**Kick-off: light-powered flapping robot**

University groups that study insect flight want a flapping-wing robot of insect size that leaves the ground without a tether. We are a small laboratory workshop and will build them to order for single research groups, ten a year. This is a premium product: performance comes before cost, but no order can carry dedicated moulds or long tooling.

What the customer needs:

- The complete robot weighs 190 mg.
- It takes off from a flat bench on laser power alone and makes a level hop of about a second. Steering and payload are not required.
- The customer's laser runs at 976 nm. The matching receiver is a cell 3 mm square with a contact on each side edge, and it gives 7 V and 0.25 W. There is no other energy source on board.
- The receiver sits at least 18 mm above the top of the body, with its face upright, so that the beam misses the wings.
- Flapping stops within 50 ms of the light being blocked.
- With wings moving, everything fits in a space 40 mm across the wings, 30 mm along the body and 36 mm high, which is the clear room in the customer's launch fixture.
- It stands unaided on the bench before and after a flight.

It flies in still, dry room air inside a laser enclosure. Customers accept that a robot wears out and is replaced, but they want to know what wears first.

We have what a micro-robotics workshop normally has: resin printers, a small mill and lathe, laser cutters, a heated press, microscopes, a winding jig, reflow and hand soldering, and a vacuum oven. Outside we can use circuit board houses, chip and ceramics distributors, photochemical etchers, precision moulders, and stockists of composites, foils, films and fine wire.

# The design

**What 190 mg leaves room for**

190 mg weighs 1.86 mN, so the wings must lift more than that on 0.25 W. A motor and crank are the obvious drive, but a 4 mm coreless motor already weighs several hundred milligrams. Piezoelectric bending actuators have no bearings and work well at insect flapping rates. Their price is about 200 V, which I must make from 7 V on board.

I use two actuators, one a wing, in two identical halves set back to back and turned 180 degrees. One design then serves both sides, and the wings' average lift acts through the middle. Pitch gets no actuator: another bimorph would add 23 mg of ceramic. Each wing hangs on a film hinge, and air and inertia tilt it.

Where do the actuators go? Each is 12.8 mm long. Hung upright under the body, with 0.75 mm of floor clearance, a 1.8 mm body, 18 mm to the receiver and its 3 mm height, the stack comes to about 36.4 mm and breaks the 36 mm limit. Laid along the body they fit the 30 mm length and leave the space below free for a flat power board.

**Enough stroke from a third of a millimetre**

I aim for 90 degrees of stroke at 170 Hz, a peak of 0.785 x 2π x 170 = 840 rad/s. Each wing is 13 mm long with about 50 mm² of membrane. Taking the area's effective radius as 9.3 mm, the pair lifts about 1.8 mN per unit of lift coefficient. Coefficients of 1.0 to 1.9 give 1.8 to 3.5 mN.

The bimorph has two tapered PZT-5H plates, 0.127 mm thick, on a 0.04 mm carbon core. I estimate 0.108 N blocked at 200 V. A 0.5 mm crank lever turns that into 0.054 mN m. Midstroke drag at a coefficient of 2 takes about 0.04, but reversing the wing takes 125 mg mm² x (2π x 170)² x 0.785 = 0.11 mN m. The actuator can't supply that directly, so the stroke has to resonate. With 150 µN m/rad of spring it does so at 174 Hz. The spar cap's mass tunes it.

At 45 degrees the tip moves 0.34 mm one way and 0.37 the other, straining the ceramic by about 0.11 percent. A 1 mm lever would roughly double both and break the plates. A much shorter one would raise the link's force, already about 0.23 N, towards buckling the flexures. With a 0.8 mm link, dead centre lies at 67 degrees, where the tip has moved 0.40 mm. That leaves 0.06 mm in hand.

Pins and bushes would have play comparable with this travel, so every hinge is 12.5 µm polyimide between carbon faces. The stroke and crank strips are 0.18 mm long. Bending alone strains the crank strip by 0.00625 x 0.97 / 0.18 = 3.4 percent, past polyimide's 3 percent yield. A longer strip would strain less but sag under the link's force and lose stroke. I choose stroke for now, but this stays open: 0.21 mm would bring the strain to 2.9 percent, and its sag has to be worked out before release. The pitch strip is 2.6 mm wide and 0.35 mm long: 5 µN m/rad, and 2.0 percent strain at 65 degrees.

**A stiff frame from flat sheet**

The actuator pushes against its own frame, so a soft spine wastes travel. Each half is a channel 1.8 mm deep, with 0.08 mm carbon-epoxy on both sides of a folded film. The flanges widen from 0.5 mm at the waist to 1.15 mm at the actuator seat, because the bending moment grows that way. An end panel closes the channel against twist.

At ten robots a year a mould for a body this small would never pay. I laser-cut flat plies, stack them on pins, press them, cut them free and fold them. Inside corners get at least a 0.05 mm radius for the beam, and glued slots get 0.02 mm a side. The transmission and wing hinge are made the same way. Glue in the crank's bottom locks its folds, which carry the wing's whole torque.

The wing skeleton is 0.06 mm carbon under a 2.5 µm polyester membrane, the thinnest I can cut here. The 0.16 mm spar cap lies mostly ahead of the pitch axis and balances the ribs. Legs and foot rod are 0.35 mm pultruded carbon, cut to length.

**240 V beside conducting carbon**

A tapped inductor and MOSFET raise 7 V to a 240 V rail. Three transistors shape one sine of about 200 V for both actuators. Separate signals would allow steering, but a second set of transistors costs 18 mg in packages, the 190 mg has no room even for bare ones, and steering isn't asked for.

The four plates take 19 nF x 200 V x 170 Hz = 0.65 mA from the rail, or 155 mW. A 15 nF reservoir covers the peaks at each midstroke. I expect it to keep about 10 nF at 240 V, which must be measured before fitting.

Carbon conducts, so the live core narrows to 0.5 mm between glass-epoxy base pieces before it leaves the seat. Glass straps keep the electrodes off the cheeks. Three 0.03 mm enamelled leads run from each end of the board to the nearer actuator's tail. Bias and ground are soldered with indium, whose low heat does not depole the ceramic; silver epoxy holds the signal lead to the carbon core.

In packages the five semiconductors would weigh 40.5 mg. I use a chip-scale controller and bare dies for the MOSFET and the three transistors, 8.5 mg together. The board house solders the controller, bonds the dies and seals those four in black epoxy, since stray laser light can upset bare silicon. The controller has no such cover in the model yet; it needs one, and its mass has to be saved elsewhere. The coil sits 2.4 mm from the middle, where it balances so light a controller.

The board is 0.05 mm polyimide with copper on both faces, 17.6 mm long. Its top edge is glued between the two webs, and a carbon border stiffens each face.

Two tinned 0.1 mm copper wires carry both the cell and its 35 mA. A separate mast would add mass for no gain. Glass posts keep the bare wires off the spine. The wires lean 2 mm in x and in y to bring the mass centre onto the line of lift.

**Building it**

The actuator core cures between its plates in the press. The bimorph slides into the cheeks' slots until it stops, and the unbent transmission goes on and centres its tip. Only then is the base potted, so no misalignment is locked into the flexures. Next come the wing, the tested board between the halves, legs, posts, actuator leads, foot rod, mast and feeds. The mast wires can be bent again for balance. A worn flexure can't be replaced; the robot is scrapped.

**Check against the brief**

- Mass, 190 mg: to be tested. Ceramic, semiconductors, coil and cell alone come to 86 mg. With structure, solder and glue, and with packaged semiconductors, I estimate about 222 mg. The controller at 5.4 mg, the MOSFET at 1.0 and three transistors at 0.7 each, with bonds and sealing, make it 222 - 40.5 + 8.5 = 190 mg, or 1.86 mN. That leaves nothing in hand, not even for the controller's cover, so the weight must be confirmed on a balance.
- Take-off on light alone: to be tested on a balance. The estimate of 1.8 to 3.5 mN straddles the 1.86 mN weight, and it assumes the ceramic gives 1.5 times its small-signal strain at this field. At the low end it stays on the bench, and the wings must grow or the mass come down.
- Level hop: to be tested. Nothing corrects a tilt, so how far it leans in a second must be worked out first; if too far, it needs damping vanes, which the design lacks.
- 7 V and 0.25 W: to be tested. On paper the converter takes up to 215 mW and the logic 4 mA x 7 V = 28 mW, so 7 mW remain.
- Receiver height: met, against 18 mm: the fixed faces top the body at 9.8 mm and the cell's lower edge is at 29.1, so 19.3 mm. This leaves aside the legs' upper ends and the mast's posts, which reach 11.5 and 11.7 mm; if they count as body, it is 17.4 mm and the mast must grow by 0.6 mm. The cell's face is upright, and the wings stay below 12 mm.
- Stop within 50 ms: to be tested. At 10 nF the reservoir stores about 0.29 mJ, under 2 ms of flapping at full power, but the wings then ring down on the springs of film and actuator.
- Space: met, 34.9 of 40 mm across the moving wings, 25.8 of 30 mm along the body and 32.0 of 36 mm high. The swept wings stay within the body's length.
- Standing: met before a flight, to be tested after one. The feet are 23.8 mm apart along the body and 5.8 mm across, with the mass centre near the middle. The foot rod reaches about 7 mm to each side and catches a sideways tip.

The crank and stroke flexures wear first, after what I expect to be minutes of flapping. The ceramic also works near its strength. How long either lasts isn't shown, and has to be counted on a sample half at full stroke. The stroke has no stops, so the drive voltage must be trimmed on each robot.

design.py (build123d, millimetres) builds the pieces and their assembly, and ends with product, the parts list, where each made piece names the folder of its shop programs. Its other words: bodies: what moves as one, the first standing still; joins: how the copies of a body hold; joints: a tree, each at 0 in the pose drawn; loops: pins that close a linkage; cables: drawn only; order: each copy with the way it comes from, and how far; show: about six seconds of the product at work; in_place: wound, tied or threaded where it sits; yearly: how many are made in a year; spec: the ratings, loads, sizes and flows of such a product; drives: what moves each axis.

FILE: design.py
"""A laser-powered flapping-wing robot of 190 mg.

Two like halves stand back to back. In each, a piezo bimorph beside the spine pushes a film-hinged crank that sweeps
one wing, and the wing pitches freely on a second film hinge. The power board hangs below, the light cell stands above.
Sizes of a half are given for the right one: x along the body, s outward from the middle (-y), h above the spine's middle.
"""
from collections import namedtuple
from math import asin, atan, cos, degrees, radians, sin, tan

from build123d import *


Stock = namedtuple("Stock", "order grade")
CARBON_SHEET = Stock("carbon-epoxy 0/90/0, outer fibres along X", "phenolic laminate")
RIB_SHEET = Stock("carbon-epoxy, outer fibres along X, middle fibres along the ribs", "phenolic laminate")
SPAR_SHEET = Stock("carbon-epoxy, all fibres along X", "phenolic laminate")
CARBON_ROD = Stock("pultruded carbon rod", "phenolic laminate")
CORE_SHEET = Stock("uncured carbon-epoxy prepreg, all fibres along X, must conduct", "aluminium 5052-H32")
GLASS_SHEET = Stock("woven glass-epoxy, must insulate", "phenolic laminate")
FLEXURE_FILM = Stock("polyimide film of 4 GPa", "PET")
WING_FILM = Stock("polyester film", "PET")
COPPER_FOIL = Stock("copper foil", "copper")
BOARD_SHEET = Stock("0.05 polyimide flex, clad with 0.012 copper on both sides", "FR4")
CARBON = 0.08  # face sheet on each side of the film; in the transmission, with its adhesive
FILM = 0.0125
SKIN = CARBON + FILM / 2  # from the film's middle to a panel's outer face
PLY = 3 * FILM  # in the spine the film and its two adhesive sheets are one layer
STROKE_GAP = 0.18  # bare film of the stroke and crank flexures: shorter strains it more, longer sags under the link's force
LINK_GAP = 0.1  # the narrow link flexure turns little and must not buckle
PITCH_GAP = 0.35  # sets the pitch spring to 5 micronewton metres a radian
EASE = 0.05  # radius of cut inside corners
GLUE = 0.02  # bond line in a slot, a side

# Spine
SPINE_Z = 8.2
SPINE_DEPTH = 1.8
SPINE_END = 11.85
TONGUE = 0.9  # the outer web laps the other half's by this much past the middle
TONGUE_STEP = 0.5  # from here its end rests on the board's border
WEB_H = 1.5  # the outer web ends where the film's folds begin
WEB_WINDOWS = [(2.0, 4.6), (5.1, 8.7)]
WEB_WINDOW_H = 1.0
WINDOW_R = 0.12
WEB_BOTTOM = SPINE_Z - WEB_H / 2
KEY_X, KEY_W, KEY_H = 9.2, 0.5, 0.3  # the border's tab in the web's lower edge
FILM_TOP = SPINE_DEPTH / 2 - CARBON
CHANNEL = FILM_TOP - PLY - CARBON  # half the room between the flanges
FLANGE_ROOT = CARBON + 2 * PLY  # a fold's inside radius is the film's thickness
FLANGE_WIDE, FLANGE_WAIST, FLANGE_EAR = 1.15, 0.5, 1.2
WAIST_X, EAR_X = 1.0, 0.3
TAB_S, TAB_W = 0.75, 0.8  # interlock that squares the fixed face
FLANGE_RIM = 0.22
FLANGE_WINDOW_S = 0.3
FLANGE_WINDOW = (7.7, 10.0)
FLANGE_WEDGE = (3.2, 7.45)

# Actuator seat
SEAT_X, SLOT_END = 10.3, 11.55
LOWER_CHEEK, UPPER_CHEEK = 2.9, 2.2
CHEEK_CORNER = 0.22
CHEEK_WINDOW, CHEEK_WINDOW_S = (0.85, 0.45), 2.28
SEAT_WINDOW, SEAT_WINDOW_AT = (0.3, 0.55), (11.4, 0.75)
END_PANEL_S, END_WINDOW, END_WINDOW_S = 1.0, (0.45, 0.6), 0.55

# Actuator
ACTUATOR_S = 1.5
CORE, PIEZO = 0.04, 0.127
GLASS = PIEZO
STACK = CORE + 2 * PIEZO
PIEZO_TIP_X, PIEZO_ROOT_X, PIEZO_END_X = 2.0, 10.2, 10.8  # it bends from its root; its end is held in the seat
PIEZO_TIP_W, PIEZO_ROOT_W = 0.7, 1.9
BASE_W, TAIL_X = 2.3, 12.7
TAIL_W = 2 * (CHANNEL - GLUE)  # fits between the cheeks, and sets the actuator's height
BASE_END, STRAP_END = SLOT_END - GLUE, SLOT_END - EASE
CORE_STEP_X = 11.25  # the live core narrows short of the slots' ends
CORE_TAG, CORE_TAG_W = 0.2, 0.5  # bare core, where silver epoxy holds the signal lead
TENON_W, TENON_OUT, SHOULDER_W, SHOULDER_L = 0.6, 0.15, 1.3, 0.35
STRAP, STRAP_L, STRAP_W = 0.05, 1.3, 0.65  # laps the joint of plate and tip
MORTISE = STACK + 2 * GLUE
SLOT = MORTISE + 2 * STRAP
POTTING, POTTING_R = 0.45, 0.15  # glue between the cheeks, on each side of the base
COPPER = 0.025
TERMINAL_X, TERMINAL_W = 10.45, 0.5
SOLDER_X, SOLDER_D, SOLDER_H = 12.05, 0.5, 0.12
TERMINAL_PAD = (0.5, 0.8)  # ends 0.4 short of the core's tag

# Transmission
FACE_X = -0.2  # film of the fixed face
LEVER = 0.5  # between the stroke flexure and the crank flexure
LINK_X = FACE_X + LEVER
SPINE_START = FACE_X + SKIN
PIVOT_S = 2.65
LINK_L = 0.8  # between the crank flexure and the link flexure; dead centre lies at 67 degrees of stroke
LINK_S = PIVOT_S - LINK_L
LOOP_H, LOOP_S, CRANK_S = 3.2, 2.0, 3.15
TIP_LINK_S, TIP_LINK_H = 0.95, 1.3
FACE_H, FACE_WINDOW, FACE_WINDOW_S = 2.2, (0.7, 0.9), 0.85
CRANK_SIDE_L = CRANK_S - 2 * FILM - PIVOT_S - STROKE_GAP / 2
CRANK_FOLD = 1.5 * FILM + EASE  # from a side's film to the panel across the crank's end
CRANK_POTTING = 0.2  # depth of the glue in the crank's bottom
STROKE, PITCH = 50, 65  # degrees each way; in flight about 45 and 57
FLAP_HZ = 170  # the stroke resonates here: 150 micronewton metres a radian on the 125 mg mm2 of wing and air

# Wing: u along the pitch hinge from its inner end, v square to it
HINGE_S, HINGE_H, DIHEDRAL = 4.6, 0.75, 10
HINGE_L = 2.6
WING_CARBON = 0.06
MEMBRANE = 0.0025  # 1.5 micron film is too thin to cut here
ARM_ROOT_U, ARM_ROOT_V, ARM_TIP_V = -1.7, (0.2, 0.68), 0.37
LEAF_V = -0.85
WING_L = 13
ROOT_BLOCK = [(0.5, -0.45), (2.7, -0.45), (3.0, 0.5), (3.8, 0.5), (3.2, -1.0), (0.5, -1.0)]
SPAR = [(3.0, 0.38), (7.7, 1.0), (WING_L, 0.55)]  # straight, then an arc
SPAR_W = (0.24, 0.19, 0.13)  # at those three points
CAP = 0.16  # thickness of the spar's cap
RIB_W, ROOT_RIB_W = 0.13, 0.16
RIB_ANGLE = -38
RIBS = [((3.1, -0.9), 5.5), (SPAR[1], 5.15)]
ROOT_RIB = [(0.6, -0.9), (1.0, -2.3), (2.3, -3.6)]
TRAILING_EDGE = [(11.5, -2.8), (9.6, -3.8), (7.5, -4.35), (4.8, -4.45)]  # two arcs to the root rib
WING_X = LINK_X + SKIN + WING_CARBON + FILM / 2  # the pitch hinge's film

# Legs
LEG_D, LEG_L = 0.35, 11.5  # 0.3 rod is too thin to saw here
END_FOOT_X, END_LEAN = 11.9, 7
MID_FOOT_S, MID_LEAN = 2.9, 8.5
MID_LEG_X = FACE_X - SKIN - LEG_D / 2
FOOT_ROD_L, FOOT_ROD_Z = 14.4, 0.4
BEAD_D = 0.75

# Mast and cell
POST_W, POST_FOOT_W, POST_TOP = 0.85, 0.7, 11.7
CELL, CELL_T, CONTACT = 2.9, 0.4, 0.1
MAST_H = 20
CELL_Z = SPINE_Z + SPINE_DEPTH / 2 + MAST_H  # lower edge
WIRE_D, WIRE_R = 0.1, 3
MAST_X = CELL / 2 + CONTACT + WIRE_D / 2
WIRE_FOOT = 8.2
MAST_LEAN = (2.0, 2.0)  # the wires are bent over by this much in x and y, so that the mass centre lies on the line of lift
PLUS_WAVE = [(0, 12.6), (0.5, 15.5), (1.2, 21.5), (1.0, 25.3), (0, 28.2)]  # corners: x from the post, z
MINUS_WAVE = [(0, 12.2), (0.15, 13.4), (-0.4, 15.3), (0.6, 19.3), (0.7, 24.5), (0, 28.2)]

# Board: x along the body, z above the floor
BOARD_L, BOARD_BOTTOM = 17.6, 0.75
BOARD_TOP = SPINE_Z - WEB_WINDOW_H / 2  # it laps the webs up to their windows
BOARD_T = 0.075  # 0.05 polyimide, the least that the shop takes, and its two foils
BORDER_SIDE, BORDER_BOTTOM, GUSSET = 0.55, 0.28, (0.8, 1.4)
COIL_AT = (-2.4, 4.2)  # balances the controller about the middle, and lies clear of a centre leg's way in
BOBBIN_D, BOBBIN_L, BOBBIN_CHEEK, BARREL_D = 2.0, 1.6, 0.22, 0.9
INNER_D, PRIMARY_D, SECONDARY_D = 1.2, 1.55, 1.85  # the primary lies between the secondary's halves
COIL_LANDS = {"L1": [(-3.9, 4.6), (-3.9, 3.6)], "L2": [(-1.1, 4.45), (0.05, 4.6)]}
CHIP_AT = {"U1": (5.8, 4.7), "Q4": (-3.0, 2.2), "Q1": (1.65, 3.7), "Q2": (-4.0, 5.0), "Q3": (5.1, 5.15)}
CHIP_TURN = {"U1": -90, "Q4": 90, "Q1": 0, "Q2": 0, "Q3": 180}
CHIP_SCALE = (2.13, 2.07, 0.56)
SWITCH_SEAL_D, TRANSISTOR_SEAL_D, SEAL_H = 1.7, 1.5, 0.45  # drops of epoxy over dies 0.9 and 0.7 square
PLUS_PAD, MINUS_PAD = (-7.4, 6.35), (2.6, 5.9)
LEAD_PAD_X = 7.35
LEAD_PAD_Z = {"BIAS": 6.4, "GND": 4.2, "SIG": 2.0}
LEAD_D = 0.03  # 51 gauge with its enamel
LEAD_LOOP_X, LEAD_LOOP_Z = 9.9, 4.3  # where the three leads of an actuator run together
PRIMARY_WIRE, SECONDARY_WIRE, FEED_D = 0.08, 0.03, 0.1  # over their enamel
BACK_Y = BOARD_T / 2 + LEAD_D / 2
UNDER_SPINE = SPINE_Z - SPINE_DEPTH / 2 - 0.2  # where wires pass below it


def inside_corners(sketch):
    """The corners of a flat outline that the beam can't reach into."""
    face, found = sketch.face(), []
    for vertex in face.vertices():
        at = Vector(vertex)
        ways = [e % 0 for e in face.edges() if (e @ 0 - at).length < 1e-6] + [-(e % 1) for e in face.edges() if (e @ 1 - at).length < 1e-6]
        if len(ways) == 2 and (between := ways[0] + ways[1]).length > 0.1 and not face.is_inside(at + between.normalized() * 0.003):
            found.append(vertex)
    return found


def span(x0, x1, height):
    """A rectangle from x0 to x1, centred on the x axis."""
    with BuildSketch() as outline:
        with Locations(((x0 + x1) / 2, 0)):
            Rectangle(x1 - x0, height)
    return outline.sketch


def mirrored(*steps):
    """An outline that is symmetric about the x axis, through (x, width)."""
    with BuildSketch() as outline:
        Polygon(*[(x, -w / 2) for x, w in steps], *[(x, w / 2) for x, w in reversed(steps)], align=None)
        if corners := inside_corners(outline.sketch):
            fillet(corners, EASE)
    return outline.sketch


# Half-frame: carbon panels on both sides of a folded film


def web_windows():
    with BuildSketch() as windows:
        for x0, x1 in WEB_WINDOWS:
            with Locations(((x0 + x1) / 2, 0)):
                RectangleRounded(x1 - x0, WEB_WINDOW_H, WINDOW_R)
    return windows.sketch


def keyway():
    """Takes the tab of the board's border."""
    with BuildSketch() as notch:
        with Locations((KEY_X, KEY_H + GLUE - WEB_H / 2)):
            RectangleRounded(KEY_W + 2 * GLUE, KEY_H + GLUE + CARBON, EASE, align=(Align.CENTER, Align.MAX))
    return notch.sketch


def outer_web_outline():
    with BuildSketch() as outline:
        add(span(-TONGUE, SPINE_END, WEB_H))
        with Locations((-TONGUE_STEP, BOARD_TOP - SPINE_Z)):
            Rectangle(TONGUE, WEB_H, align=Align.MAX, mode=Mode.SUBTRACT)
        fillet(inside_corners(outline.sketch), EASE)
    return outline.sketch


def make_outer_web():
    with BuildPart() as part:
        with BuildSketch():
            add(outer_web_outline())
            add(web_windows(), mode=Mode.SUBTRACT)
            add(keyway(), mode=Mode.SUBTRACT)
        extrude(amount=CARBON)
    return part.part


def make_inner_web():
    with BuildPart() as part:
        with BuildSketch():
            add(span(SPINE_START, SPINE_END, 2 * CHANNEL))
            add(web_windows(), mode=Mode.SUBTRACT)
        extrude(amount=CARBON)
    return part.part


def flange_outline(cheek):
    """A tapered, windowed flange that ends in a slotted cheek, in x and s."""
    def window_edge(x):
        return x, FLANGE_WAIST + (FLANGE_WIDE - FLANGE_WAIST) * (x - WAIST_X) / (SEAT_X - WAIST_X) - FLANGE_RIM

    with BuildSketch() as outline:
        Polygon((SPINE_START, FLANGE_ROOT), (SPINE_END, FLANGE_ROOT), (SPINE_END, cheek), (SEAT_X, cheek), (SEAT_X, FLANGE_WIDE),
                (WAIST_X, FLANGE_WAIST), (EAR_X, FLANGE_EAR), (SPINE_START, FLANGE_EAR), align=None)
        chamfer(outline.vertices().group_by(Axis.Y)[-1], CHEEK_CORNER)
        with Locations((FACE_X - TENON_OUT / 2, TAB_S)):
            Rectangle(2 * SKIN + TENON_OUT, TAB_W)
        with Locations((SLOT_END, ACTUATOR_S)):
            Rectangle(SLOT_END - SEAT_X, SLOT, align=(Align.MAX, Align.CENTER), mode=Mode.SUBTRACT)
        with Locations(SEAT_WINDOW_AT):
            Rectangle(*SEAT_WINDOW, mode=Mode.SUBTRACT)
        (x0, x1), (w0, w1) = FLANGE_WINDOW, FLANGE_WEDGE
        Polygon((x0, FLANGE_WINDOW_S), (x1, FLANGE_WINDOW_S), window_edge(x1), window_edge(x0), align=None, mode=Mode.SUBTRACT)
        Polygon((w0, FLANGE_WINDOW_S), (w1, FLANGE_WINDOW_S), window_edge(w1), align=None, mode=Mode.SUBTRACT)
        fillet(inside_corners(outline.sketch), EASE)
        if cheek == LOWER_CHEEK:
            with Locations(((SEAT_X + SPINE_END) / 2, CHEEK_WINDOW_S)):
                RectangleRounded(*CHEEK_WINDOW, WINDOW_R, mode=Mode.SUBTRACT)
    return outline.sketch


def make_upper_flange():
    with BuildPart() as part:
        extrude(flange_outline(UPPER_CHEEK), CARBON)
    return part.part


def make_lower_flange():
    with BuildPart() as part:
        extrude(flange_outline(LOWER_CHEEK), CARBON)
    return part.part


def make_spine_film():
    """Carries the panels through the channel's two folds, and closes the web's windows."""
    rise = 2 * PLY
    with BuildPart() as part:
        with BuildSketch(Plane.YZ.offset(SPINE_START)):
            RectangleRounded(2 * FILM_TOP, 4 * rise, rise, align=(Align.CENTER, Align.MIN))
            offset(amount=-PLY, mode=Mode.SUBTRACT)
            Rectangle(2 * FILM_TOP, rise, align=(Align.CENTER, Align.MIN), mode=Mode.INTERSECT)
        extrude(amount=SPINE_END - SPINE_START)
        for h, cheek in ((FILM_TOP, UPPER_CHEEK), (PLY - FILM_TOP, LOWER_CHEEK)):
            with BuildSketch(Plane((0, h, -CARBON), x_dir=(1, 0, 0), z_dir=(0, -1, 0))):
                add(flange_outline(cheek))
            extrude(amount=PLY)
    return part.part


def make_end_panel():
    """Closes the channel at the seat, against twisting."""
    with BuildPart() as part:
        with BuildSketch():
            add(span(0, END_PANEL_S, SPINE_DEPTH))
            with Locations((END_WINDOW_S, 0)):
                RectangleRounded(*END_WINDOW, WINDOW_R, mode=Mode.SUBTRACT)
        extrude(amount=CARBON)
    return part.part


# Transmission: fixed face, U-shaped crank, push link and tip link on one film


def face_outline(end):
    """The fixed face, with a slot for each flange's tab."""
    with BuildSketch() as outline:
        add(mirrored((CARBON, FACE_H), (LOOP_S, FACE_H), (LOOP_S, LOOP_H), (end, LOOP_H)))
        with Locations((TAB_S, 0)), GridLocations(0, 2 * FILM_TOP - PLY, 1, 2):
            RectangleRounded(TAB_W + 2 * EASE, 2 * (CARBON + GLUE) + PLY, EASE, mode=Mode.SUBTRACT)
    return outline.sketch


def mortise():
    """Takes the actuator's tenon."""
    with BuildSketch() as hole:
        with Locations((ACTUATOR_S, 0)):
            RectangleRounded(MORTISE, TENON_W + 2 * EASE, EASE)
    return hole.sketch


def return_outline():
    """The film from the tip link out to the crank's second fold."""
    step = LINK_S + LINK_GAP / 2
    with BuildSketch() as outline:
        add(mirrored((TIP_LINK_S, TIP_LINK_H), (step, TIP_LINK_H), (step, LOOP_H), (CRANK_S - 2 * FILM, LOOP_H)))
        add(mortise(), mode=Mode.SUBTRACT)
    return outline.sketch


def make_transmission_film():
    """Its three bare strips are the stroke, crank and link flexures. They are short, so that they keep their axes under the link's force,
    and they set the robot's life."""
    rise = 2 * FILM
    with BuildPart() as part:
        with BuildSketch(Plane.XZ):
            with Locations((CRANK_S, FILM)):
                RectangleRounded(4 * rise, LEVER + FILM, rise, align=Align.MAX)
                offset(amount=-FILM, mode=Mode.SUBTRACT)
                Rectangle(rise, LEVER + FILM, align=Align.MAX, mode=Mode.INTERSECT)
        extrude(amount=LOOP_H / 2, both=True)
        extrude(face_outline(CRANK_S - rise), FILM)
        with BuildSketch(Plane.XY.offset(-LEVER)):
            add(return_outline())
        extrude(amount=FILM)
    return part.part


def face_window():
    with BuildSketch() as window:
        with Locations((FACE_WINDOW_S, 0)):
            RectangleRounded(*FACE_WINDOW, WINDOW_R)
    return window.sketch


def make_face_panel():
    with BuildPart() as part:
        with BuildSketch():
            add(face_outline(PIVOT_S - STROKE_GAP / 2))
            add(face_window(), mode=Mode.SUBTRACT)
        extrude(amount=CARBON)
    return part.part


def make_crank_side():
    with BuildPart() as part:
        extrude(span(PIVOT_S + STROKE_GAP / 2, PIVOT_S + STROKE_GAP / 2 + CRANK_SIDE_L, LOOP_H), CARBON)
    return part.part


def make_crank_end():
    with BuildPart() as part:
        extrude(span(FACE_X + CRANK_FOLD, LINK_X - CRANK_FOLD, LOOP_H), CARBON)
    return part.part


def make_crank_spacer():
    """Sets the lever's length inside the crank."""
    with BuildPart() as part:
        extrude(span(FACE_X + SKIN, LINK_X - SKIN, LOOP_H), CARBON)
    return part.part


def make_crank_potting():
    """Locks both folds of the crank, which carry the wing's whole torque: 3 MPa on its bond to each side."""
    with BuildPart() as part:
        extrude(span(FACE_X + SKIN, LINK_X - SKIN, LOOP_H), CRANK_POTTING)
    return part.part


def make_link_panel():
    with BuildPart() as part:
        extrude(span(LINK_S + LINK_GAP / 2, PIVOT_S - STROKE_GAP / 2, LOOP_H), CARBON)
    return part.part


def make_tip_panel():
    with BuildPart() as part:
        with BuildSketch():
            add(span(TIP_LINK_S, LINK_S - LINK_GAP / 2, TIP_LINK_H))
            add(mortise(), mode=Mode.SUBTRACT)
        extrude(amount=CARBON)
    return part.part


# Actuator: two ceramic plates on a carbon core, with a glass-fibre base and tip

SHOULDER_X = LINK_X + SKIN + GLUE
TENON = [(LINK_X - SKIN - TENON_OUT, TENON_W), (SHOULDER_X, TENON_W), (SHOULDER_X, SHOULDER_W), (SHOULDER_X + SHOULDER_L, SHOULDER_W),
         (SHOULDER_X + SHOULDER_L, PIEZO_TIP_W), (PIEZO_TIP_X, PIEZO_TIP_W)]


def make_actuator_core():
    """The middle electrode. Its tail lies deep between the glass, away from the carbon cheeks and the terminals.
    It lies on the bimorph's neutral plane: the beat strains it by 0.015 percent, and the bias by 0.045."""
    with BuildPart() as part:
        tail = (CORE_STEP_X, PIEZO_ROOT_W), (CORE_STEP_X, CORE_TAG_W), (TAIL_X + CORE_TAG, CORE_TAG_W)
        extrude(mirrored(*TENON, (PIEZO_ROOT_X, PIEZO_ROOT_W), *tail), CORE)
    return part.part


def make_piezo_plate():
    with BuildPart() as part:
        extrude(mirrored((PIEZO_TIP_X, PIEZO_TIP_W), (PIEZO_ROOT_X, PIEZO_ROOT_W)), PIEZO)
    return part.part


def make_piezo_root():
    """The same plate's fixed end, which runs into the seat at its full width."""
    with BuildPart() as part:
        extrude(span(PIEZO_ROOT_X, PIEZO_END_X, PIEZO_ROOT_W), PIEZO)
    return part.part


def make_actuator_base():
    """Fills the seat behind a plate, stops on the slots' ends, and carries the terminal out on its tail."""
    with BuildPart() as part:
        extrude(mirrored((PIEZO_END_X, BASE_W), (BASE_END, BASE_W), (BASE_END, TAIL_W), (TAIL_X, TAIL_W)), GLASS)
    return part.part


def make_base_strap():
    """Laps the joint of plate and base, takes the plate's moment into the seat, and keeps its electrode off the cheeks."""
    with BuildPart() as part:
        with BuildSketch() as outline:
            add(span(PIEZO_ROOT_X, STRAP_END, BASE_W))
            add(span(TERMINAL_X - EASE, STRAP_END, TERMINAL_W + 2 * EASE), mode=Mode.SUBTRACT)
            fillet(inside_corners(outline.sketch), EASE)
        extrude(amount=STRAP)
    return part.part


def make_seat_potting():
    """Glue that fills the seat from cheek to cheek, so that the actuator's base is rigid."""
    with BuildPart() as part:
        extrude(span(SEAT_X, STRAP_END, 2 * CHANNEL), POTTING)
        fillet(part.edges().filter_by(Axis.Y).group_by(Axis.Z)[-1], POTTING_R)
    return part.part


def make_actuator_tip():
    with BuildPart() as part:
        extrude(mirrored(*TENON), GLASS)
    return part.part


def make_tip_strap():
    with BuildPart() as part:
        extrude(span(PIEZO_TIP_X - STRAP_L / 2, PIEZO_TIP_X + STRAP_L / 2, STRAP_W), STRAP)
    return part.part


def make_terminal():
    """Laps a plate's outer electrode and brings it out to a solder spot on the tail."""
    with BuildPart() as part:
        (pad_l, pad_w), pad_x = TERMINAL_PAD, SOLDER_X - TERMINAL_PAD[0] / 2
        extrude(mirrored((TERMINAL_X, TERMINAL_W), (pad_x, TERMINAL_W), (pad_x, pad_w), (pad_x + pad_l, pad_w)), COPPER)
    return part.part


def make_solder_spot():
    radius = (SOLDER_D**2 / 4 + SOLDER_H**2) / (2 * SOLDER_H)
    with BuildPart() as part:
        with Locations((SOLDER_X, 0, SOLDER_H - radius)):
            Sphere(radius)
        split(bisect_by=Plane.XY)
    return part.part


# Wing and its pitch hinge


def arm_outline():
    """A thin arm along the hinge. Its upright pad covers the crank's side, flush all round, which sets the wing's height and rise."""
    pad = (Rot(0, 0, -DIHEDRAL) * Pos(PIVOT_S + STROKE_GAP / 2 + CRANK_SIDE_L / 2 - HINGE_S, -HINGE_H)).position
    with BuildSketch() as outline:
        Polygon((ARM_ROOT_U, ARM_ROOT_V[0]), (0, PITCH_GAP / 2), (HINGE_L, PITCH_GAP / 2), (HINGE_L, ARM_TIP_V), (ARM_ROOT_U, ARM_ROOT_V[1]), align=None)
        with Locations(pad):
            Rectangle(CRANK_SIDE_L, LOOP_H, rotation=-DIHEDRAL)
    return outline.sketch


def make_hinge_arm():
    with BuildPart() as part:
        with BuildSketch() as outline:
            add(arm_outline())
            fillet(inside_corners(outline.sketch), EASE)
        extrude(amount=WING_CARBON)
    return part.part


def make_hinge_leaf():
    with BuildPart() as part:
        with BuildSketch():
            with Locations((0, LEAF_V)):
                Rectangle(HINGE_L, -LEAF_V - PITCH_GAP / 2, align=Align.MIN)
        extrude(amount=WING_CARBON)
    return part.part


def make_hinge_film():
    """The pitch flexure, which is also the spring that sets the wing upright. At the range's end it bends by 2.0 percent."""
    with BuildPart() as part:
        with BuildSketch() as outline:
            add(arm_outline())
            with Locations((0, LEAF_V)):
                Rectangle(HINGE_L, PITCH_GAP / 2 - LEAF_V, align=Align.MIN)
            fillet(inside_corners(outline.sketch), EASE)
        extrude(amount=FILM)
    return part.part


def spar_outline():
    """The root block and the tapered leading spar."""
    with BuildSketch() as outline:
        Polygon(*ROOT_BLOCK[::-1], align=None)
        upper, lower = ([(u, v + side * w / 2) for (u, v), w in zip(SPAR, SPAR_W)] for side in (1, -1))
        with BuildLine():
            for edge in (upper, lower):
                straight = Line(*edge[:2])
                TangentArc(*edge[1:], tangent=straight % 1)
            for end in (0, 2):
                Line(upper[end], lower[end])
        make_face()
    return outline.sketch


def make_spar_cap():
    """Stiffens the spar, and nests on the hinge leaf's corner, which places the pitch axis. Its mass tunes the stroke to the beat,
    and lies ahead of that axis, where it balances the ribs and the membrane."""
    with BuildPart() as part:
        with BuildSketch() as outline:
            add(spar_outline())
            with Locations((HINGE_L + GLUE, LEAF_V - GLUE)):
                Rectangle(HINGE_L, -LEAF_V, align=(Align.MAX, Align.MIN), mode=Mode.SUBTRACT)
            fillet(inside_corners(outline.sketch), EASE)
        extrude(amount=CAP)
    return part.part


def make_wing_skeleton():
    """Root block, leading spar, two slanted ribs and the curved root rib."""
    with BuildPart() as part:
        with BuildSketch() as outline:
            add(spar_outline())
            for start, length in RIBS:
                with Locations(Pos(*start) * Rot(0, 0, RIB_ANGLE) * Pos(length / 2, 0)):
                    SlotCenterToCenter(length, RIB_W)
            with BuildLine(mode=Mode.PRIVATE) as rib:
                ThreePointArc(*ROOT_RIB)
            SlotArc(rib.wire(), ROOT_RIB_W)
            fillet(inside_corners(outline.sketch), EASE)
        extrude(amount=WING_CARBON)
    return part.part


def make_wing_membrane():
    with BuildPart() as part:
        with BuildSketch() as outline:
            with BuildLine():
                straight = Line(*SPAR[:2])
                TangentArc(SPAR[1], SPAR[2], tangent=straight % 1)
                Line(SPAR[2], TRAILING_EDGE[0])
                ThreePointArc(*TRAILING_EDGE[:3])
                ThreePointArc(*TRAILING_EDGE[2:], ROOT_RIB[2])
                ThreePointArc(*ROOT_RIB)
                Polyline(ROOT_RIB[0], RIBS[0][0], SPAR[0])
            make_face()
            fillet(inside_corners(outline.sketch), EASE)
        extrude(amount=MEMBRANE, dir=(0, 0, 1))
    return part.part


# Legs


def make_leg():
    with BuildPart() as part:
        Cylinder(LEG_D / 2, LEG_L, align=(Align.CENTER, Align.CENTER, Align.MIN))
    return part.part


def make_foot_rod():
    with BuildPart() as part:
        Cylinder(LEG_D / 2, FOOT_ROD_L)
    return part.part


TURNS = {"right": Rot(0, 0, 0), "left": Rot(0, 0, 180)}
HALVES = {side: turn * Pos(0, -BOARD_T / 2, 0) for side, turn in TURNS.items()}  # the board lies between them
END_LEG = Pos(END_FOOT_X, LEG_D / 2, LEG_D / 2 * sin(radians(END_LEAN))) * Rot(0, -END_LEAN, 0)
MID_LEG = Pos(MID_LEG_X, BOARD_T / 2 - MID_FOOT_S, LEG_D / 2 * sin(radians(MID_LEAN))) * Rot(-MID_LEAN, 0, 0)
CROSSING = Vector(MID_LEG_X, FOOT_ROD_Z * tan(radians(MID_LEAN)) - MID_FOOT_S, 0)  # a centre leg at the foot rod's height
FOOT_SKEW = degrees(atan(CROSSING.X / CROSSING.Y) + asin((LEG_D + GLUE) / CROSSING.length))  # it passes one leg on each side
FOOT_ROD = Pos(0, 0, FOOT_ROD_Z) * Rot(0, 0, -FOOT_SKEW) * Rot(90, 0, 0)
BEAD = Pos(CROSSING + Vector(-LEG_D / 2, 0, FOOT_ROD_Z))


def make_glue_bead():
    """The drop that holds the foot rod to a centre leg."""
    with BuildPart() as part:
        Sphere(BEAD_D / 2)
        with Locations(BEAD.inverse() * HALVES["right"] * MID_LEG, BEAD.inverse() * FOOT_ROD):
            Cylinder(LEG_D / 2, FOOT_ROD_L, mode=Mode.SUBTRACT)
    return part.part


# Mast and cell


def make_mast_post():
    """Stands on the board's edge, and keeps a bare mast wire off the conducting spine."""
    with BuildPart() as part:
        with BuildSketch():
            Polygon((-POST_FOOT_W / 2, BOARD_TOP), (POST_FOOT_W / 2, BOARD_TOP), (POST_W / 2, POST_TOP), (-POST_W / 2, POST_TOP), align=None)
        extrude(amount=GLASS)
    return part.part


def wire_corners(wave):
    """Upright along its post and along the cell, and leaning in between."""
    (lean_x, lean_y), low, high = MAST_LEAN, wave[0][1], wave[-1][1]
    leaning = [(x + lean_x * (z - low) / (high - low), lean_y * (z - low) / (high - low), z) for x, z in wave]
    return [(0, 0, WIRE_FOOT), *leaning, (lean_x, lean_y, CELL_Z + CELL)]


def mast_wire(wave):
    with BuildPart() as part:
        with BuildLine() as path:
            FilletPolyline(*wire_corners(wave), radius=WIRE_R)
        with BuildSketch(Plane.XY.offset(WIRE_FOOT)):
            Circle(WIRE_D / 2)
        sweep(path=path.wire())
    return part.part


def make_plus_wire():
    return mast_wire(PLUS_WAVE)


def make_minus_wire():
    return mast_wire(MINUS_WAVE)


def make_cell():
    with BuildPart() as part:
        Box(CELL, CELL_T, CELL, align=(Align.CENTER, Align.CENTER, Align.MIN))
    return part.part


def make_cell_contact():
    with BuildPart() as part:
        Box(CONTACT, CELL_T, CELL, align=(Align.MIN, Align.CENTER, Align.MIN))
    return part.part


# Power board


def make_board():
    with BuildPart() as part:
        with BuildSketch():
            with Locations((0, BOARD_BOTTOM)):
                Rectangle(BOARD_L, BOARD_TOP - BOARD_BOTTOM, align=(Align.CENTER, Align.MIN))
        extrude(amount=BOARD_T)
    return part.part


def make_board_border():
    """Stiffens the board's edges and hangs it on the spine. At +x it butts under its own half's web and keys into it.
    At -x an ear laps the other half's web, and a bar clamps the board's top edge to that web."""
    out, inner, (gusset_l, gusset_h) = BOARD_L / 2, BOARD_L / 2 - BORDER_SIDE, GUSSET
    with BuildPart() as part:
        with BuildSketch() as outline:
            Polygon((0, BOARD_BOTTOM), (out, BOARD_BOTTOM), (out, WEB_BOTTOM - gusset_h), (out + gusset_l, WEB_BOTTOM), (inner, WEB_BOTTOM),
                    (inner, BOARD_BOTTOM + BORDER_BOTTOM), (0, BOARD_BOTTOM + BORDER_BOTTOM), align=None)
            mirror(about=Plane.YZ)
            with Locations((KEY_X, WEB_BOTTOM)):
                Rectangle(KEY_W, KEY_H, align=(Align.CENTER, Align.MIN))
            with Locations((-out, WEB_BOTTOM)):
                Rectangle(gusset_l, WEB_H, align=(Align.MAX, Align.MIN))
                Rectangle(out - TONGUE_STEP - GLUE, BOARD_TOP - WEB_BOTTOM, align=Align.MIN)
            fillet(inside_corners(outline.sketch), EASE)
        extrude(amount=CARBON)
    return part.part


def make_controller():
    with BuildPart() as part:
        Box(*CHIP_SCALE, align=(Align.CENTER, Align.CENTER, Align.MIN))
    return part.part


def sealed_die(diameter):
    """A bare die and its bonds, under a low drop of black epoxy."""
    radius = (diameter**2 / 4 + SEAL_H**2) / (2 * SEAL_H)
    with BuildPart() as part:
        with Locations((0, 0, SEAL_H - radius)):
            Sphere(radius)
        split(bisect_by=Plane.XY)
    return part.part


def make_boost_switch():
    return sealed_die(SWITCH_SEAL_D)


def make_npn_transistor():
    return sealed_die(TRANSISTOR_SEAL_D)


def make_pnp_transistor():
    return sealed_die(TRANSISTOR_SEAL_D)


def winding(bore, outside):
    with BuildPart() as part:
        Cylinder(outside / 2, BOBBIN_L - 2 * BOBBIN_CHEEK)
        Hole(bore / 2)
    return part.part


def make_bobbin():
    with BuildPart() as part:
        Cylinder(BOBBIN_D / 2, BOBBIN_L)
        add(winding(BARREL_D, BOBBIN_D), mode=Mode.SUBTRACT)
    return part.part


def make_inner_winding():
    """The secondary's first half."""
    return winding(BARREL_D, INNER_D)


def make_primary_winding():
    return winding(INNER_D, PRIMARY_D)


def make_secondary_winding():
    return winding(PRIMARY_D, SECONDARY_D)


# Places of the flat pieces in the right half


def upright(s, z=SPINE_Z):
    """Along the body, from s outward."""
    return Plane((0, -s, z), x_dir=(1, 0, 0), z_dir=(0, -1, 0)).location


def level(h):
    """Lying, from h downward."""
    return Plane((0, 0, SPINE_Z + h), x_dir=(1, 0, 0), z_dir=(0, 0, -1)).location


def across(x):
    """Across the body, from x toward -x."""
    return Plane((x, 0, SPINE_Z), x_dir=(0, -1, 0), z_dir=(-1, 0, 0)).location


def along_wing(x):
    return across(WING_X + x) * Pos(HINGE_S, HINGE_H) * Rot(0, 0, DIHEDRAL)


def either_side(x):
    """The two panels on a transmission film at x."""
    return across(x - FILM / 2), across(x + SKIN)


def on_core(depth, thickness):
    """A layer on the actuator's inner and on its outer side, depth above the core."""
    return upright(ACTUATOR_S - CORE / 2 - depth - thickness), upright(ACTUATOR_S + CORE / 2 + depth)


def on_board(chip, side):
    """A package on the board's front (-1) or back (1)."""
    x, z = CHIP_AT[chip]
    return Plane((x, side * BOARD_T / 2, z), x_dir=(-side, 0, 0), z_dir=(0, side, 0)).location * Rot(0, 0, CHIP_TURN[chip])


def both(piece, *places, halves=HALVES):
    return [half * place * piece for half in halves.values() for place in places]

POTTED = upright(ACTUATOR_S - STACK / 2 - STRAP) * Rot(180, 0, 0), upright(ACTUATOR_S + STACK / 2 + STRAP)
SOLDERED = upright(ACTUATOR_S - STACK / 2 - COPPER) * Rot(180, 0, 0), upright(ACTUATOR_S + STACK / 2 + COPPER)
HINGE_FACES = along_wing(-FILM / 2), along_wing(FILM / 2 + WING_CARBON)
WING_FACE = FILM / 2 + 2 * WING_CARBON
COIL = Pos(COIL_AT[0], -BOARD_T / 2 - BOBBIN_D / 2, COIL_AT[1]) * Rot(0, 90, 0)
WIRE_Y = GLASS + WIRE_D / 2 - BOARD_T / 2
CELL_AT = Pos(*MAST_LEAN, CELL_Z)

if __name__ == "__main__":
    assembly = Compound(children=[
        *both(make_spine_film(), upright(CARBON)),  # Spine film
        *both(make_outer_web(), upright(0)),  # Outer web
        *both(make_inner_web(), upright(CARBON + PLY)),  # Inner web
        *both(make_upper_flange(), level(SPINE_DEPTH / 2), level(CHANNEL + CARBON)),  # Upper flange
        *both(make_lower_flange(), level(-FILM_TOP), level(-CHANNEL)),  # Lower flange
        *both(make_end_panel(), across(SPINE_END + CARBON)),  # End panel
        *both(make_transmission_film(), across(FACE_X + FILM / 2)),  # Transmission film
        *both(make_face_panel(), *either_side(FACE_X)),  # Face panel
        *both(make_crank_side(), *either_side(FACE_X), *either_side(LINK_X)),  # Crank side
        *both(make_crank_end(), upright(CRANK_S)),  # Crank end
        *both(make_crank_spacer(), upright(CRANK_S - FILM - CARBON)),  # Crank spacer
        *both(make_crank_potting(), upright(CRANK_S - FILM - CARBON - CRANK_POTTING)),  # Crank potting
        *both(make_link_panel(), *either_side(LINK_X)),  # Link panel
        *both(make_tip_panel(), *either_side(LINK_X)),  # Tip panel
        *both(make_actuator_core(), upright(ACTUATOR_S - CORE / 2)),  # Actuator core
        *both(make_piezo_plate(), *on_core(0, PIEZO)),  # Piezo plate
        *both(make_piezo_root(), *on_core(0, PIEZO)),  # Piezo root
        *both(make_actuator_base(), *on_core(0, GLASS)),  # Actuator base
        *both(make_actuator_tip(), *on_core(0, GLASS)),  # Actuator tip
        *both(make_tip_strap(), *on_core(PIEZO, STRAP)),  # Tip strap
        *both(make_base_strap(), *on_core(PIEZO, STRAP)),  # Base strap
        *both(make_seat_potting(), *POTTED),  # Seat potting
        *both(make_terminal(), *on_core(PIEZO, COPPER)),  # Terminal
        *both(make_solder_spot(), *SOLDERED),  # Solder spot
        *both(make_hinge_film(), along_wing(FILM / 2)),  # Hinge film
        *both(make_hinge_arm(), *HINGE_FACES),  # Hinge arm
        *both(make_hinge_leaf(), *HINGE_FACES),  # Hinge leaf
        *both(make_wing_skeleton(), along_wing(WING_FACE)),  # Wing skeleton
        *both(make_spar_cap(), HINGE_FACES[1]),  # Spar cap
        *both(make_wing_membrane(), along_wing(WING_FACE + MEMBRANE)),  # Wing membrane
        *both(make_leg(), END_LEG, MID_LEG),  # Leg
        FOOT_ROD * make_foot_rod(),  # Foot rod-1
        *both(make_glue_bead(), BEAD, halves=TURNS),  # Glue bead
        upright(-BOARD_T / 2, 0) * make_board(),  # Board-1
        *both(make_board_border(), upright(0, 0)),  # Board border
        on_board("U1", -1) * make_controller(),  # Controller-1
        on_board("Q4", -1) * make_boost_switch(),  # Boost switch-1
        *[on_board(chip, 1) * make_npn_transistor() for chip in ("Q1", "Q3")],  # NPN transistor
        on_board("Q2", 1) * make_pnp_transistor(),  # PNP transistor-1
        COIL * make_bobbin(),  # Bobbin-1
        COIL * make_inner_winding(),  # Inner winding-1
        COIL * make_primary_winding(),  # Primary winding-1
        COIL * make_secondary_winding(),  # Secondary winding-1
        *both(make_mast_post(), Pos(MAST_X, 0, 0) * upright(-GLASS, 0)),  # Mast post
        Pos(-MAST_X, -WIRE_Y, 0) * make_plus_wire(),  # Plus wire-1
        Pos(MAST_X, WIRE_Y, 0) * make_minus_wire(),  # Minus wire-1
        CELL_AT * make_cell(),  # Cell-1
        *[CELL_AT * turn * Pos(CELL / 2, 0, 0) * make_cell_contact() for turn in TURNS.values()],  # Cell contact
    ])

BLACK, AMBER, PALE = "#19191b plastic", "#e09a1c plastic", "#c9c4b0 plastic"
MADE = {
    (CARBON_SHEET.grade, BLACK): ["Outer web", "Inner web", "Upper flange", "Lower flange", "End panel", "Face panel", "Crank side", "Crank end",
                                  "Crank spacer", "Link panel", "Tip panel", "Hinge arm", "Hinge leaf", "Wing skeleton", "Spar cap", "Leg", "Foot rod",
                                  "Board border"],
    (CORE_SHEET.grade, BLACK): ["Actuator core"],
    (GLASS_SHEET.grade, PALE): ["Actuator base", "Actuator tip", "Base strap", "Tip strap", "Mast post"],
    (FLEXURE_FILM.grade, AMBER): ["Spine film", "Transmission film", "Hinge film"],
    (WING_FILM.grade, "clear"): ["Wing membrane"],
    ("copper", "tin"): ["Terminal", "Plus wire", "Minus wire"],
    (BOARD_SHEET.grade, AMBER): ["Board"],
}
FLEXIBLE = ["Transmission film", "Hinge film", "Actuator core"]
pieces = {name: {"folder": name.lower().replace(" ", "_"), "material": material, "finish": finish, **({"flexible": True} if name in FLEXIBLE else {})}
          for (material, finish), names in MADE.items() for name in names}
LIGHT_CELL = "vertical multi-junction photovoltaic cell 3 x 3, 7 V 250 mW at 976 nm"
CERAMIC = "piezo actuator plate, PZT-5H 0.127 with nickel electrodes, poled and cut to size, 240 V"
SECONDARY = "enamelled copper wire 0.025, 168 turns"
pieces |= {
    "Piezo plate": {"bought": CERAMIC, "material": "ceramic", "finish": "#5a5a56 paint", "grams": 0.0106},
    "Piezo root": {"bought": CERAMIC, "material": "ceramic", "finish": "#5a5a56 paint", "grams": 0.0011},
    "Cell": {"bought": LIGHT_CELL, "material": "silicon", "finish": "#3d4158 paint", "grams": 0.0078},
    "Cell contact": {"bought": LIGHT_CELL, "material": "copper", "finish": "tin", "grams": 0.001},
    "Controller": {"bought": "microcontroller STM32L011E4Y6, WLCSP25", "material": "silicon", "finish": "#19191b paint", "grams": 0.0054},
    "Boost switch": {"bought": "bare MOSFET die, type AO3422, 55 V, bonded and sealed", "material": "epoxy", "finish": BLACK, "grams": 0.001},
    "NPN transistor": {"bought": "bare transistor die, type MMSTA42, 300 V, bonded and sealed", "material": "epoxy", "finish": BLACK, "grams": 0.0007},
    "PNP transistor": {"bought": "bare transistor die, type MMSTA92, 300 V, bonded and sealed", "material": "epoxy", "finish": BLACK, "grams": 0.0007},
    "Bobbin": {"bought": "ferrite drum core 2 x 1.6", "material": "ferrite", "finish": "#2b2626 paint", "grams": 0.0102},
    "Inner winding": {"bought": SECONDARY, "material": "copper", "finish": "#b4482a paint", "grams": 0.0026},
    "Primary winding": {"bought": "enamelled copper wire 0.07, 28 turns", "material": "copper", "finish": "copper", "grams": 0.0042},
    "Secondary winding": {"bought": SECONDARY, "material": "copper", "finish": "#b4482a paint", "grams": 0.0042},
    "Solder spot": {"bought": "indium solder, one drop", "material": "solder", "finish": "tin", "grams": 0.0001},
    "Seat potting": {"bought": "cyanoacrylate gel, for potting", "material": "resin", "finish": "#3a3532 plastic", "grams": 0.0008},
    "Crank potting": {"bought": "cyanoacrylate gel, for folds", "material": "resin", "finish": "#3a3532 plastic", "grams": 0.0002},
    "Glue bead": {"bought": "cyanoacrylate gel, one drop", "material": "resin", "finish": "#3a3532 plastic", "grams": 0.0001},
}
PER_HALF = {"Upper flange": 2, "Lower flange": 2, "Face panel": 2, "Crank side": 4, "Link panel": 2, "Tip panel": 2, "Piezo plate": 2,
            "Piezo root": 2, "Actuator base": 2, "Actuator tip": 2, "Base strap": 2, "Tip strap": 2, "Terminal": 2, "Hinge arm": 2,
            "Hinge leaf": 2, "Seat potting": 2, "Solder spot": 2, "Leg": 2}


def link_lean(stroke):
    """How far the push link leans, in radians, when the crank has turned by stroke."""
    return asin(LEVER * (1 - cos(radians(stroke))) / LINK_L)


def tip_angle(stroke):
    """How far the actuator bends, in degrees, to turn the crank by stroke."""
    return -degrees(asin((LEVER * sin(radians(stroke)) - LINK_L * (1 - cos(link_lean(stroke)))) / (PIEZO_ROOT_X - LINK_X)))


def half_entries(side):
    """The bodies, joins, joints and assembly steps of one half."""
    k = list(HALVES).index(side)

    def n(name, number=1):
        return f"{name}-{k * PER_HALF.get(name, 1) + number}"

    def every(*names):
        return [n(name, i + 1) for name in names for i in range(PER_HALF.get(name, 1))]

    def way(x, s, h):
        return list((TURNS[side] * Pos(x, -s, h)).position)

    def at(x, s, h=0):
        return list((HALVES[side] * Pos(x, -s, SPINE_Z + h)).position)

    def put(copies, x, s, h, travel=4):
        return {"put": copies if isinstance(copies, list) else [copies], "from": way(x, s, h), "travel": travel}

    def hinge(name, on, moves, place, film, reach, axis=(0, 0, 1)):
        return {"name": f"{side} {name}", "type": "hinge", "on": on, "moves": moves, "at": place, "axis": list(axis), "range": reach, "flexes": film}

    actuator, link, crank, wing = (f"{side} {name}" for name in ("actuator", "link", "crank", "wing"))
    spine_film, loop_film, wing_film, core = n("Spine film"), n("Transmission film"), n("Hinge film"), n("Actuator core")
    bodies = {
        actuator: every("Actuator core", "Piezo plate", "Actuator tip", "Tip strap", "Tip panel"),
        link: every("Link panel"),
        crank: every("Crank side", "Crank end", "Crank spacer", "Crank potting", "Hinge arm"),
        wing: every("Hinge film", "Hinge leaf", "Wing skeleton", "Spar cap", "Wing membrane"),
    }
    glued = [(spine_film, c) for c in every("Outer web", "Inner web", "Upper flange", "Lower flange")]
    glued += [(n(flange, 2), n("Inner web")) for flange in ("Upper flange", "Lower flange")] + [(n("End panel"), spine_film)]
    glued += [(n("Face panel", 2), c) for c in every("Outer web", "Upper flange", "Lower flange")]
    glued += [every(name) for name in ("Face panel", "Link panel", "Tip panel", "Hinge arm", "Hinge leaf")]
    glued += [(n("Crank side", i), n("Crank side", i + 1)) for i in (1, 3)] + [(n("Crank end"), n("Crank spacer"))]
    glued += [(loop_film, n("Face panel")), (loop_film, n("Crank side"))]
    glued += [(n("Crank potting"), c) for c in (n("Crank spacer"), n("Crank side", 2), n("Crank side", 3))]
    # The core is hot-pressed between the plates at 120 C: its own resin is the glue, and its fibres touch their inner electrodes
    glued += [(core, c) for c in every("Piezo plate", "Piezo root", "Actuator base", "Actuator tip")]
    for i in (1, 2):
        glued += [(n("Tip strap", i), n("Piezo plate", i)), (n("Tip strap", i), n("Actuator tip", i)), (n("Terminal", i), n("Actuator base", i))]
        glued += [(n("Actuator tip", i), n("Tip panel", 2))]
        glued += [(n("Base strap", i), n(name, i)) for name in ("Piezo root", "Actuator base", "Seat potting")]
        glued += [(n("Seat potting", i), n(flange, 2)) for flange in ("Upper flange", "Lower flange")]
    glued += [(wing_film, n("Hinge arm")), (wing_film, n("Hinge leaf"))]
    glued += [(n("Hinge arm"), n("Crank side", 4)), (n("Wing skeleton"), n("Hinge leaf", 2)), (n("Wing membrane"), n("Wing skeleton"))]
    glued += [(n("Spar cap"), n("Wing skeleton")), (n("Spar cap"), n("Hinge leaf", 2))]
    glued += [(n("Leg"), n("Outer web")), (n("Leg", 2), n("Face panel")), (n("Glue bead"), n("Leg", 2)), (n("Glue bead"), "Foot rod-1")]
    glued += [(n("Mast post"), n("Outer web")), (n("Board border"), "Board-1"), ("Board-1", n("Outer web"))]
    glued += [(border, n("Outer web")) for border in ("Board border-1", "Board border-2")]
    bend = [round(tip_angle(STROKE), 2), round(tip_angle(-STROKE), 2)]
    # No joint has a stop: the drive voltage limits the stroke, and the film's spring the pitch.
    joints = [
        hinge("bend", "frame", actuator, at(PIEZO_ROOT_X, ACTUATOR_S), core, bend),
        hinge("link flexure", actuator, link, at(LINK_X, LINK_S), loop_film, [-round(degrees(link_lean(STROKE)) + bend[1] + 1), 2]),
        hinge("stroke", "frame", crank, at(FACE_X, PIVOT_S), loop_film, [-STROKE, STROKE]),
        hinge("pitch", crank, wing, at(WING_X, HINGE_S, HINGE_H), wing_film, [-PITCH, PITCH],
              way(0, cos(radians(DIHEDRAL)), sin(radians(DIHEDRAL)))),
    ]
    # The crank flexure closes the loop; it is film like the others, and has no pin
    loop = {"between": [link, crank], "at": at(LINK_X, PIVOT_S), "axis": [0, 0, 1], "flexes": loop_film}
    # At this field PZT-5H gives 1.5 times its small-signal strain and charge: 480 pm/V, and 19 nF for the four plates.
    # Blocked, the 10 mm cantilever then gives 0.108 N at 200 V of signal and 0.13 N at 240 V.
    # In flight its tip swings 0.35 mm each way, which strains the ceramic by 0.11 percent.
    drive = {"joint": f"{side} bend", "by": [n("Piezo root"), n("Piezo plate")], "rated": 0.00107, "peak": 0.00129,
             "speed": round(radians(360 * FLAP_HZ) * bend[1], -2)}
    layers = [("Piezo plate", "Piezo root"), ("Actuator base",), ("Actuator tip",), ("Tip strap", "Terminal"), ("Base strap",)]
    # Spine, transmission and wing hinge are each stacked on pins, pressed flat, cut free and then folded.
    steps = [
        put(spine_film, 0, 0, 1), put(n("Outer web"), 0, -1, 0), put([n("Upper flange")], 0, 0, 1), put(n("Lower flange"), 0, 0, -1),
        put([n("Upper flange", 2), n("Lower flange", 2)], 0, 1, 0), put(n("Inner web"), 0, 1, 0), put(n("End panel"), 1, 0, 0),
        {"group": f"{side} bimorph", "steps": [
            put(core, 0, 0, 1), *[put([n(name, i) for name in names], 0, out, 0) for names in layers for i, out in ((1, -1), (2, 1))]]},
        put(f"@{side} bimorph", -1, 0, 0, 15),
        {"group": f"{side} transmission", "steps": [
            put(loop_film, 0, 0, 1), put(n("Face panel"), -1, 0, 0), put(n("Crank side"), -1, 0, 0), put(n("Crank side", 4), 1, 0, 0),
            put(n("Link panel", 2), 1, 0, 0), put(n("Tip panel", 2), 1, 0, 0), put(n("Crank end"), 0, 1, 0),
            *[put(c, 0, 0, 1) for c in (n("Face panel", 2), n("Crank side", 2), n("Crank side", 3), n("Crank spacer"), n("Link panel"), n("Tip panel"))],
            {"put": [n("Crank potting")], "in_place": "poured"}]},
        # The mortise of the unbent transmission centres the actuator's tip; only then is its base potted
        put(f"@{side} transmission", -1, 0, 0), {"put": every("Seat potting"), "in_place": "poured"},
        {"group": f"{side} wing set", "steps": [
            put(wing_film, 0, 0, 1), *[put(n(name, i), out, 0, 0) for name in ("Hinge arm", "Hinge leaf") for i, out in ((1, -1), (2, 1))],
            put(n("Spar cap"), 1, 0, 0), put(n("Wing skeleton"), 1, 0, 0), put(n("Wing membrane"), 1, 0, 0)]},
        put(f"@{side} wing set", 1, 0, 0, 14),
    ]
    fittings = [put(n("Leg"), 0, -1, 0), put(n("Leg", 2), -1, 0, 0, 14), put(n("Mast post"), 0, -1, 0),
                {"put": every("Solder spot"), "in_place": "poured"}]
    # Indium solder, which melts well below the heat that would depole the ceramic
    soldered = [[n("Terminal", i), n(name, i), "solder"] for name in ("Piezo root", "Solder spot") for i in (1, 2)]
    return bodies, [[*pair, "glue"] for pair in glued] + soldered, joints, loop, drive, {"group": f"{side} half", "steps": steps}, fittings


bodies, joins, joints, loops, drives, half_groups, fittings = zip(*map(half_entries, HALVES))


def cable(diameter, finish, *points):
    """Through points (x, y, z) on the frame, each heading from the one before it to the one after."""
    ways = [(Vector(points[min(i + 1, len(points) - 1)]) - Vector(points[max(i - 1, 0)])).normalized() for i in range(len(points))]
    return {"d": diameter, "finish": finish, "through": [["frame", list(point), [round(v, 2) for v in way]] for point, way in zip(points, ways)]}


def actuator_leads(end):
    """From the pads at that end of the board (1 or -1), round its edge and up to the actuator's tail.
    All four plates are poled from -y to +y and the bias is on the -y faces, so that one signal sweeps both wings the same way."""
    y, face = -end * (ACTUATOR_S + BOARD_T / 2), STACK / 2 + COPPER + SOLDER_H
    spots = {"BIAS": (SOLDER_X, y - face, SPINE_Z), "GND": (SOLDER_X, y + face, SPINE_Z),
             "SIG": (TAIL_X + CORE_TAG / 2, y, SPINE_Z - CORE_TAG_W / 2 - LEAD_D / 2)}
    leads = []
    for i, (name, z) in enumerate(LEAD_PAD_Z.items()):
        x, spot_y, spot_z = spots[name]
        loop_x = LEAD_LOOP_X + 2 * LEAD_D * i
        leads.append(cable(LEAD_D, "copper", (end * LEAD_PAD_X, BACK_Y, z), (end * (LEAD_PAD_X + 0.6), 0.45, z), (end * loop_x, 0.4, LEAD_LOOP_Z),
                           (end * (loop_x + 0.9), y * 0.7, 5.8), (end * x, spot_y, UNDER_SPINE), (end * x, spot_y, spot_z)))
    return leads


def coil_leads():
    """The four ends of the two windings, down to their lands. Both are wound the same way round, so that they add in series."""
    (x, z), y = COIL_AT, COIL.position.Y
    rim = y - SECONDARY_D / 2 - 0.05
    ends = zip((-1, -1, 1, 1), COIL_LANDS["L1"] + COIL_LANDS["L2"], (0.15, -0.15, -0.15, 0.15))
    wire = {-1: PRIMARY_WIRE, 1: SECONDARY_WIRE}
    return [cable(wire[way], "copper", (x + way * 0.2, rim, z + rise), (x + way * BOBBIN_L / 2, rim - 0.15, z + rise),
                  (land_x, y, land_z), (land_x, -BACK_Y, land_z)) for way, (land_x, land_z), rise in ends]


def flap(stroke, pitch, seconds):
    """Both wings sweep toward the same end of the body, and their trailing edges lag."""
    return {"move": {"right stroke": stroke, "left stroke": -stroke, "right pitch": pitch, "left pitch": -pitch}, "seconds": seconds}


WINDINGS = ["Inner winding-1", "Primary winding-1", "Secondary winding-1"]
FRONT_CHIPS, BACK_CHIPS = ["Controller-1", "Boost switch-1"], ["NPN transistor-1", "NPN transistor-2", "PNP transistor-1"]
BEAT = [flap(0, 55, 0.35), flap(-45, 0, 0.35), flap(0, -55, 0.35), flap(45, 0, 0.35)]

product = {
    "name": "Laser-powered flapping-wing robot",
    "yearly": 10,
    "pieces": pieces,
    "bodies": {"frame": [], **bodies[0], **bodies[1]},
    "joins": [*joins[0], *joins[1], ["Outer web-1", "Outer web-2", "glue"], ["Bobbin-1", "Board-1", "glue"],
              *[[layer, "Bobbin-1", "linked"] for layer in WINDINGS], ["Controller-1", "Board-1", "solder"],
              # Silver epoxy holds the bare dies to their lands
              *[[die, "Board-1", "glue"] for die in ["Boost switch-1", *BACK_CHIPS]],
              ["Minus wire-1", "Mast post-1", "glue"], ["Plus wire-1", "Mast post-2", "glue"],
              ["Minus wire-1", "Cell contact-1", "solder"], ["Plus wire-1", "Cell contact-2", "solder"],
              # The cell is bought with its contacts bonded on
              ["Cell contact-1", "Cell-1", "solder"], ["Cell contact-2", "Cell-1", "solder"]],
    "joints": [*joints[0], *joints[1]],
    "loops": list(loops),
    "drives": list(drives),
    # Supply: the cell, 7 V 35 mA, by the two mast wires and the two feeds to J1 and J2. Taking the light away is the stop.
    # Logic: 3 V from R8 and the shunt diode D2. Of its 4 mA the controller U1 and its outputs take 2.6.
    # Bias: 240 V, 0.7 mA mean, from Q4, the windings (four coil leads) and D1 into the 15 nF reservoir C2; sensed by the divider R6 / R7.
    #   The converter takes up to 215 mW and gives 170. Flight needs 160 on average; C2 feeds each mid-stroke, and the rail dips to 214 V.
    # Signal: a 170 Hz sine from 12 to 212 V, 2 mA at its peak into the plates' 19 nF, from Q2 by R4 and Q3 by R5 to both cores.
    # Each actuator takes bias, ground and signal by three leads: the left from J3, the right from J4. There is no brake or encoder.
    "cables": [
        cable(FEED_D, "copper", (-MAST_X, -WIRE_Y - WIRE_D, WIRE_FOOT + 0.2), (-MAST_X, -0.35, BOARD_TOP), (-MAST_X - 0.7, -0.35, UNDER_SPINE),
              (PLUS_PAD[0] + 0.6, -0.35, UNDER_SPINE), (PLUS_PAD[0], -0.35, PLUS_PAD[1] + 0.35), (PLUS_PAD[0], -BOARD_T / 2 - FEED_D / 2, PLUS_PAD[1])),
        cable(FEED_D, "copper", (MAST_X, WIRE_Y + WIRE_D, WIRE_FOOT + 0.2), (MAST_X, 0.5, UNDER_SPINE), (MINUS_PAD[0], 0.6, MINUS_PAD[1] + 0.5),
              (MINUS_PAD[0], BOARD_T / 2 + FEED_D / 2, MINUS_PAD[1])),
        *coil_leads(), *actuator_leads(1), *actuator_leads(-1),
    ],
    "order": [
        *half_groups,
        {"group": "coil", "steps": [{"put": ["Bobbin-1"]}, *[{"put": [layer], "in_place": "wound"} for layer in WINDINGS]]},
        {"group": "power board", "steps": [{"put": ["Board-1"]}, {"put": [*FRONT_CHIPS, "Board border-1"], "from": [0, -1, 0], "travel": 3},
                                           {"put": [*BACK_CHIPS, "Board border-2"], "from": [0, 1, 0], "travel": 3},
                                           {"put": ["@coil"], "from": [0, -1, 0], "travel": 3}]},
        # Each half keys onto a border at its far end and rests on it at the middle, which sets the two stroke planes parallel
        {"put": ["@power board"]}, {"put": ["@right half"], "from": [0, -1, 0], "travel": 6}, {"put": ["@left half"], "from": [0, 1, 0], "travel": 6},
        *fittings[0], *fittings[1],
        {"put": ["Foot rod-1"], "from": [0, 0, -1], "travel": 2}, {"put": ["Glue bead-1", "Glue bead-2"], "in_place": "poured"},
        {"group": "mast", "steps": [{"put": ["Cell-1", "Cell contact-1", "Cell contact-2"]}, {"put": ["Plus wire-1"], "from": [-1, 0, 0], "travel": 4},
                                    {"put": ["Minus wire-1"], "from": [1, 0, 0], "travel": 4}]},
        {"put": ["@mast"], "from": [0, 0, 1], "travel": 5},
    ],
    "show": [flap(45, 0, 0.4), *BEAT * 4],
    # At 90 degrees of stroke the wings lift 1.8 to 3.5 mN, as the air's centre of pressure lies; with its solder and glue the robot
    # weighs 1.86 mN, so there is nothing to spare for a payload. The air presses on a wing's face with 7 mN at most.
    "spec": {"grams": 0.19, "volts": 7, "watts": 0.25, "loads": [{"on": f"Wing skeleton-{i}", "newtons": 0.007, "way": [1, 0, 0]} for i in (1, 2)]},
}
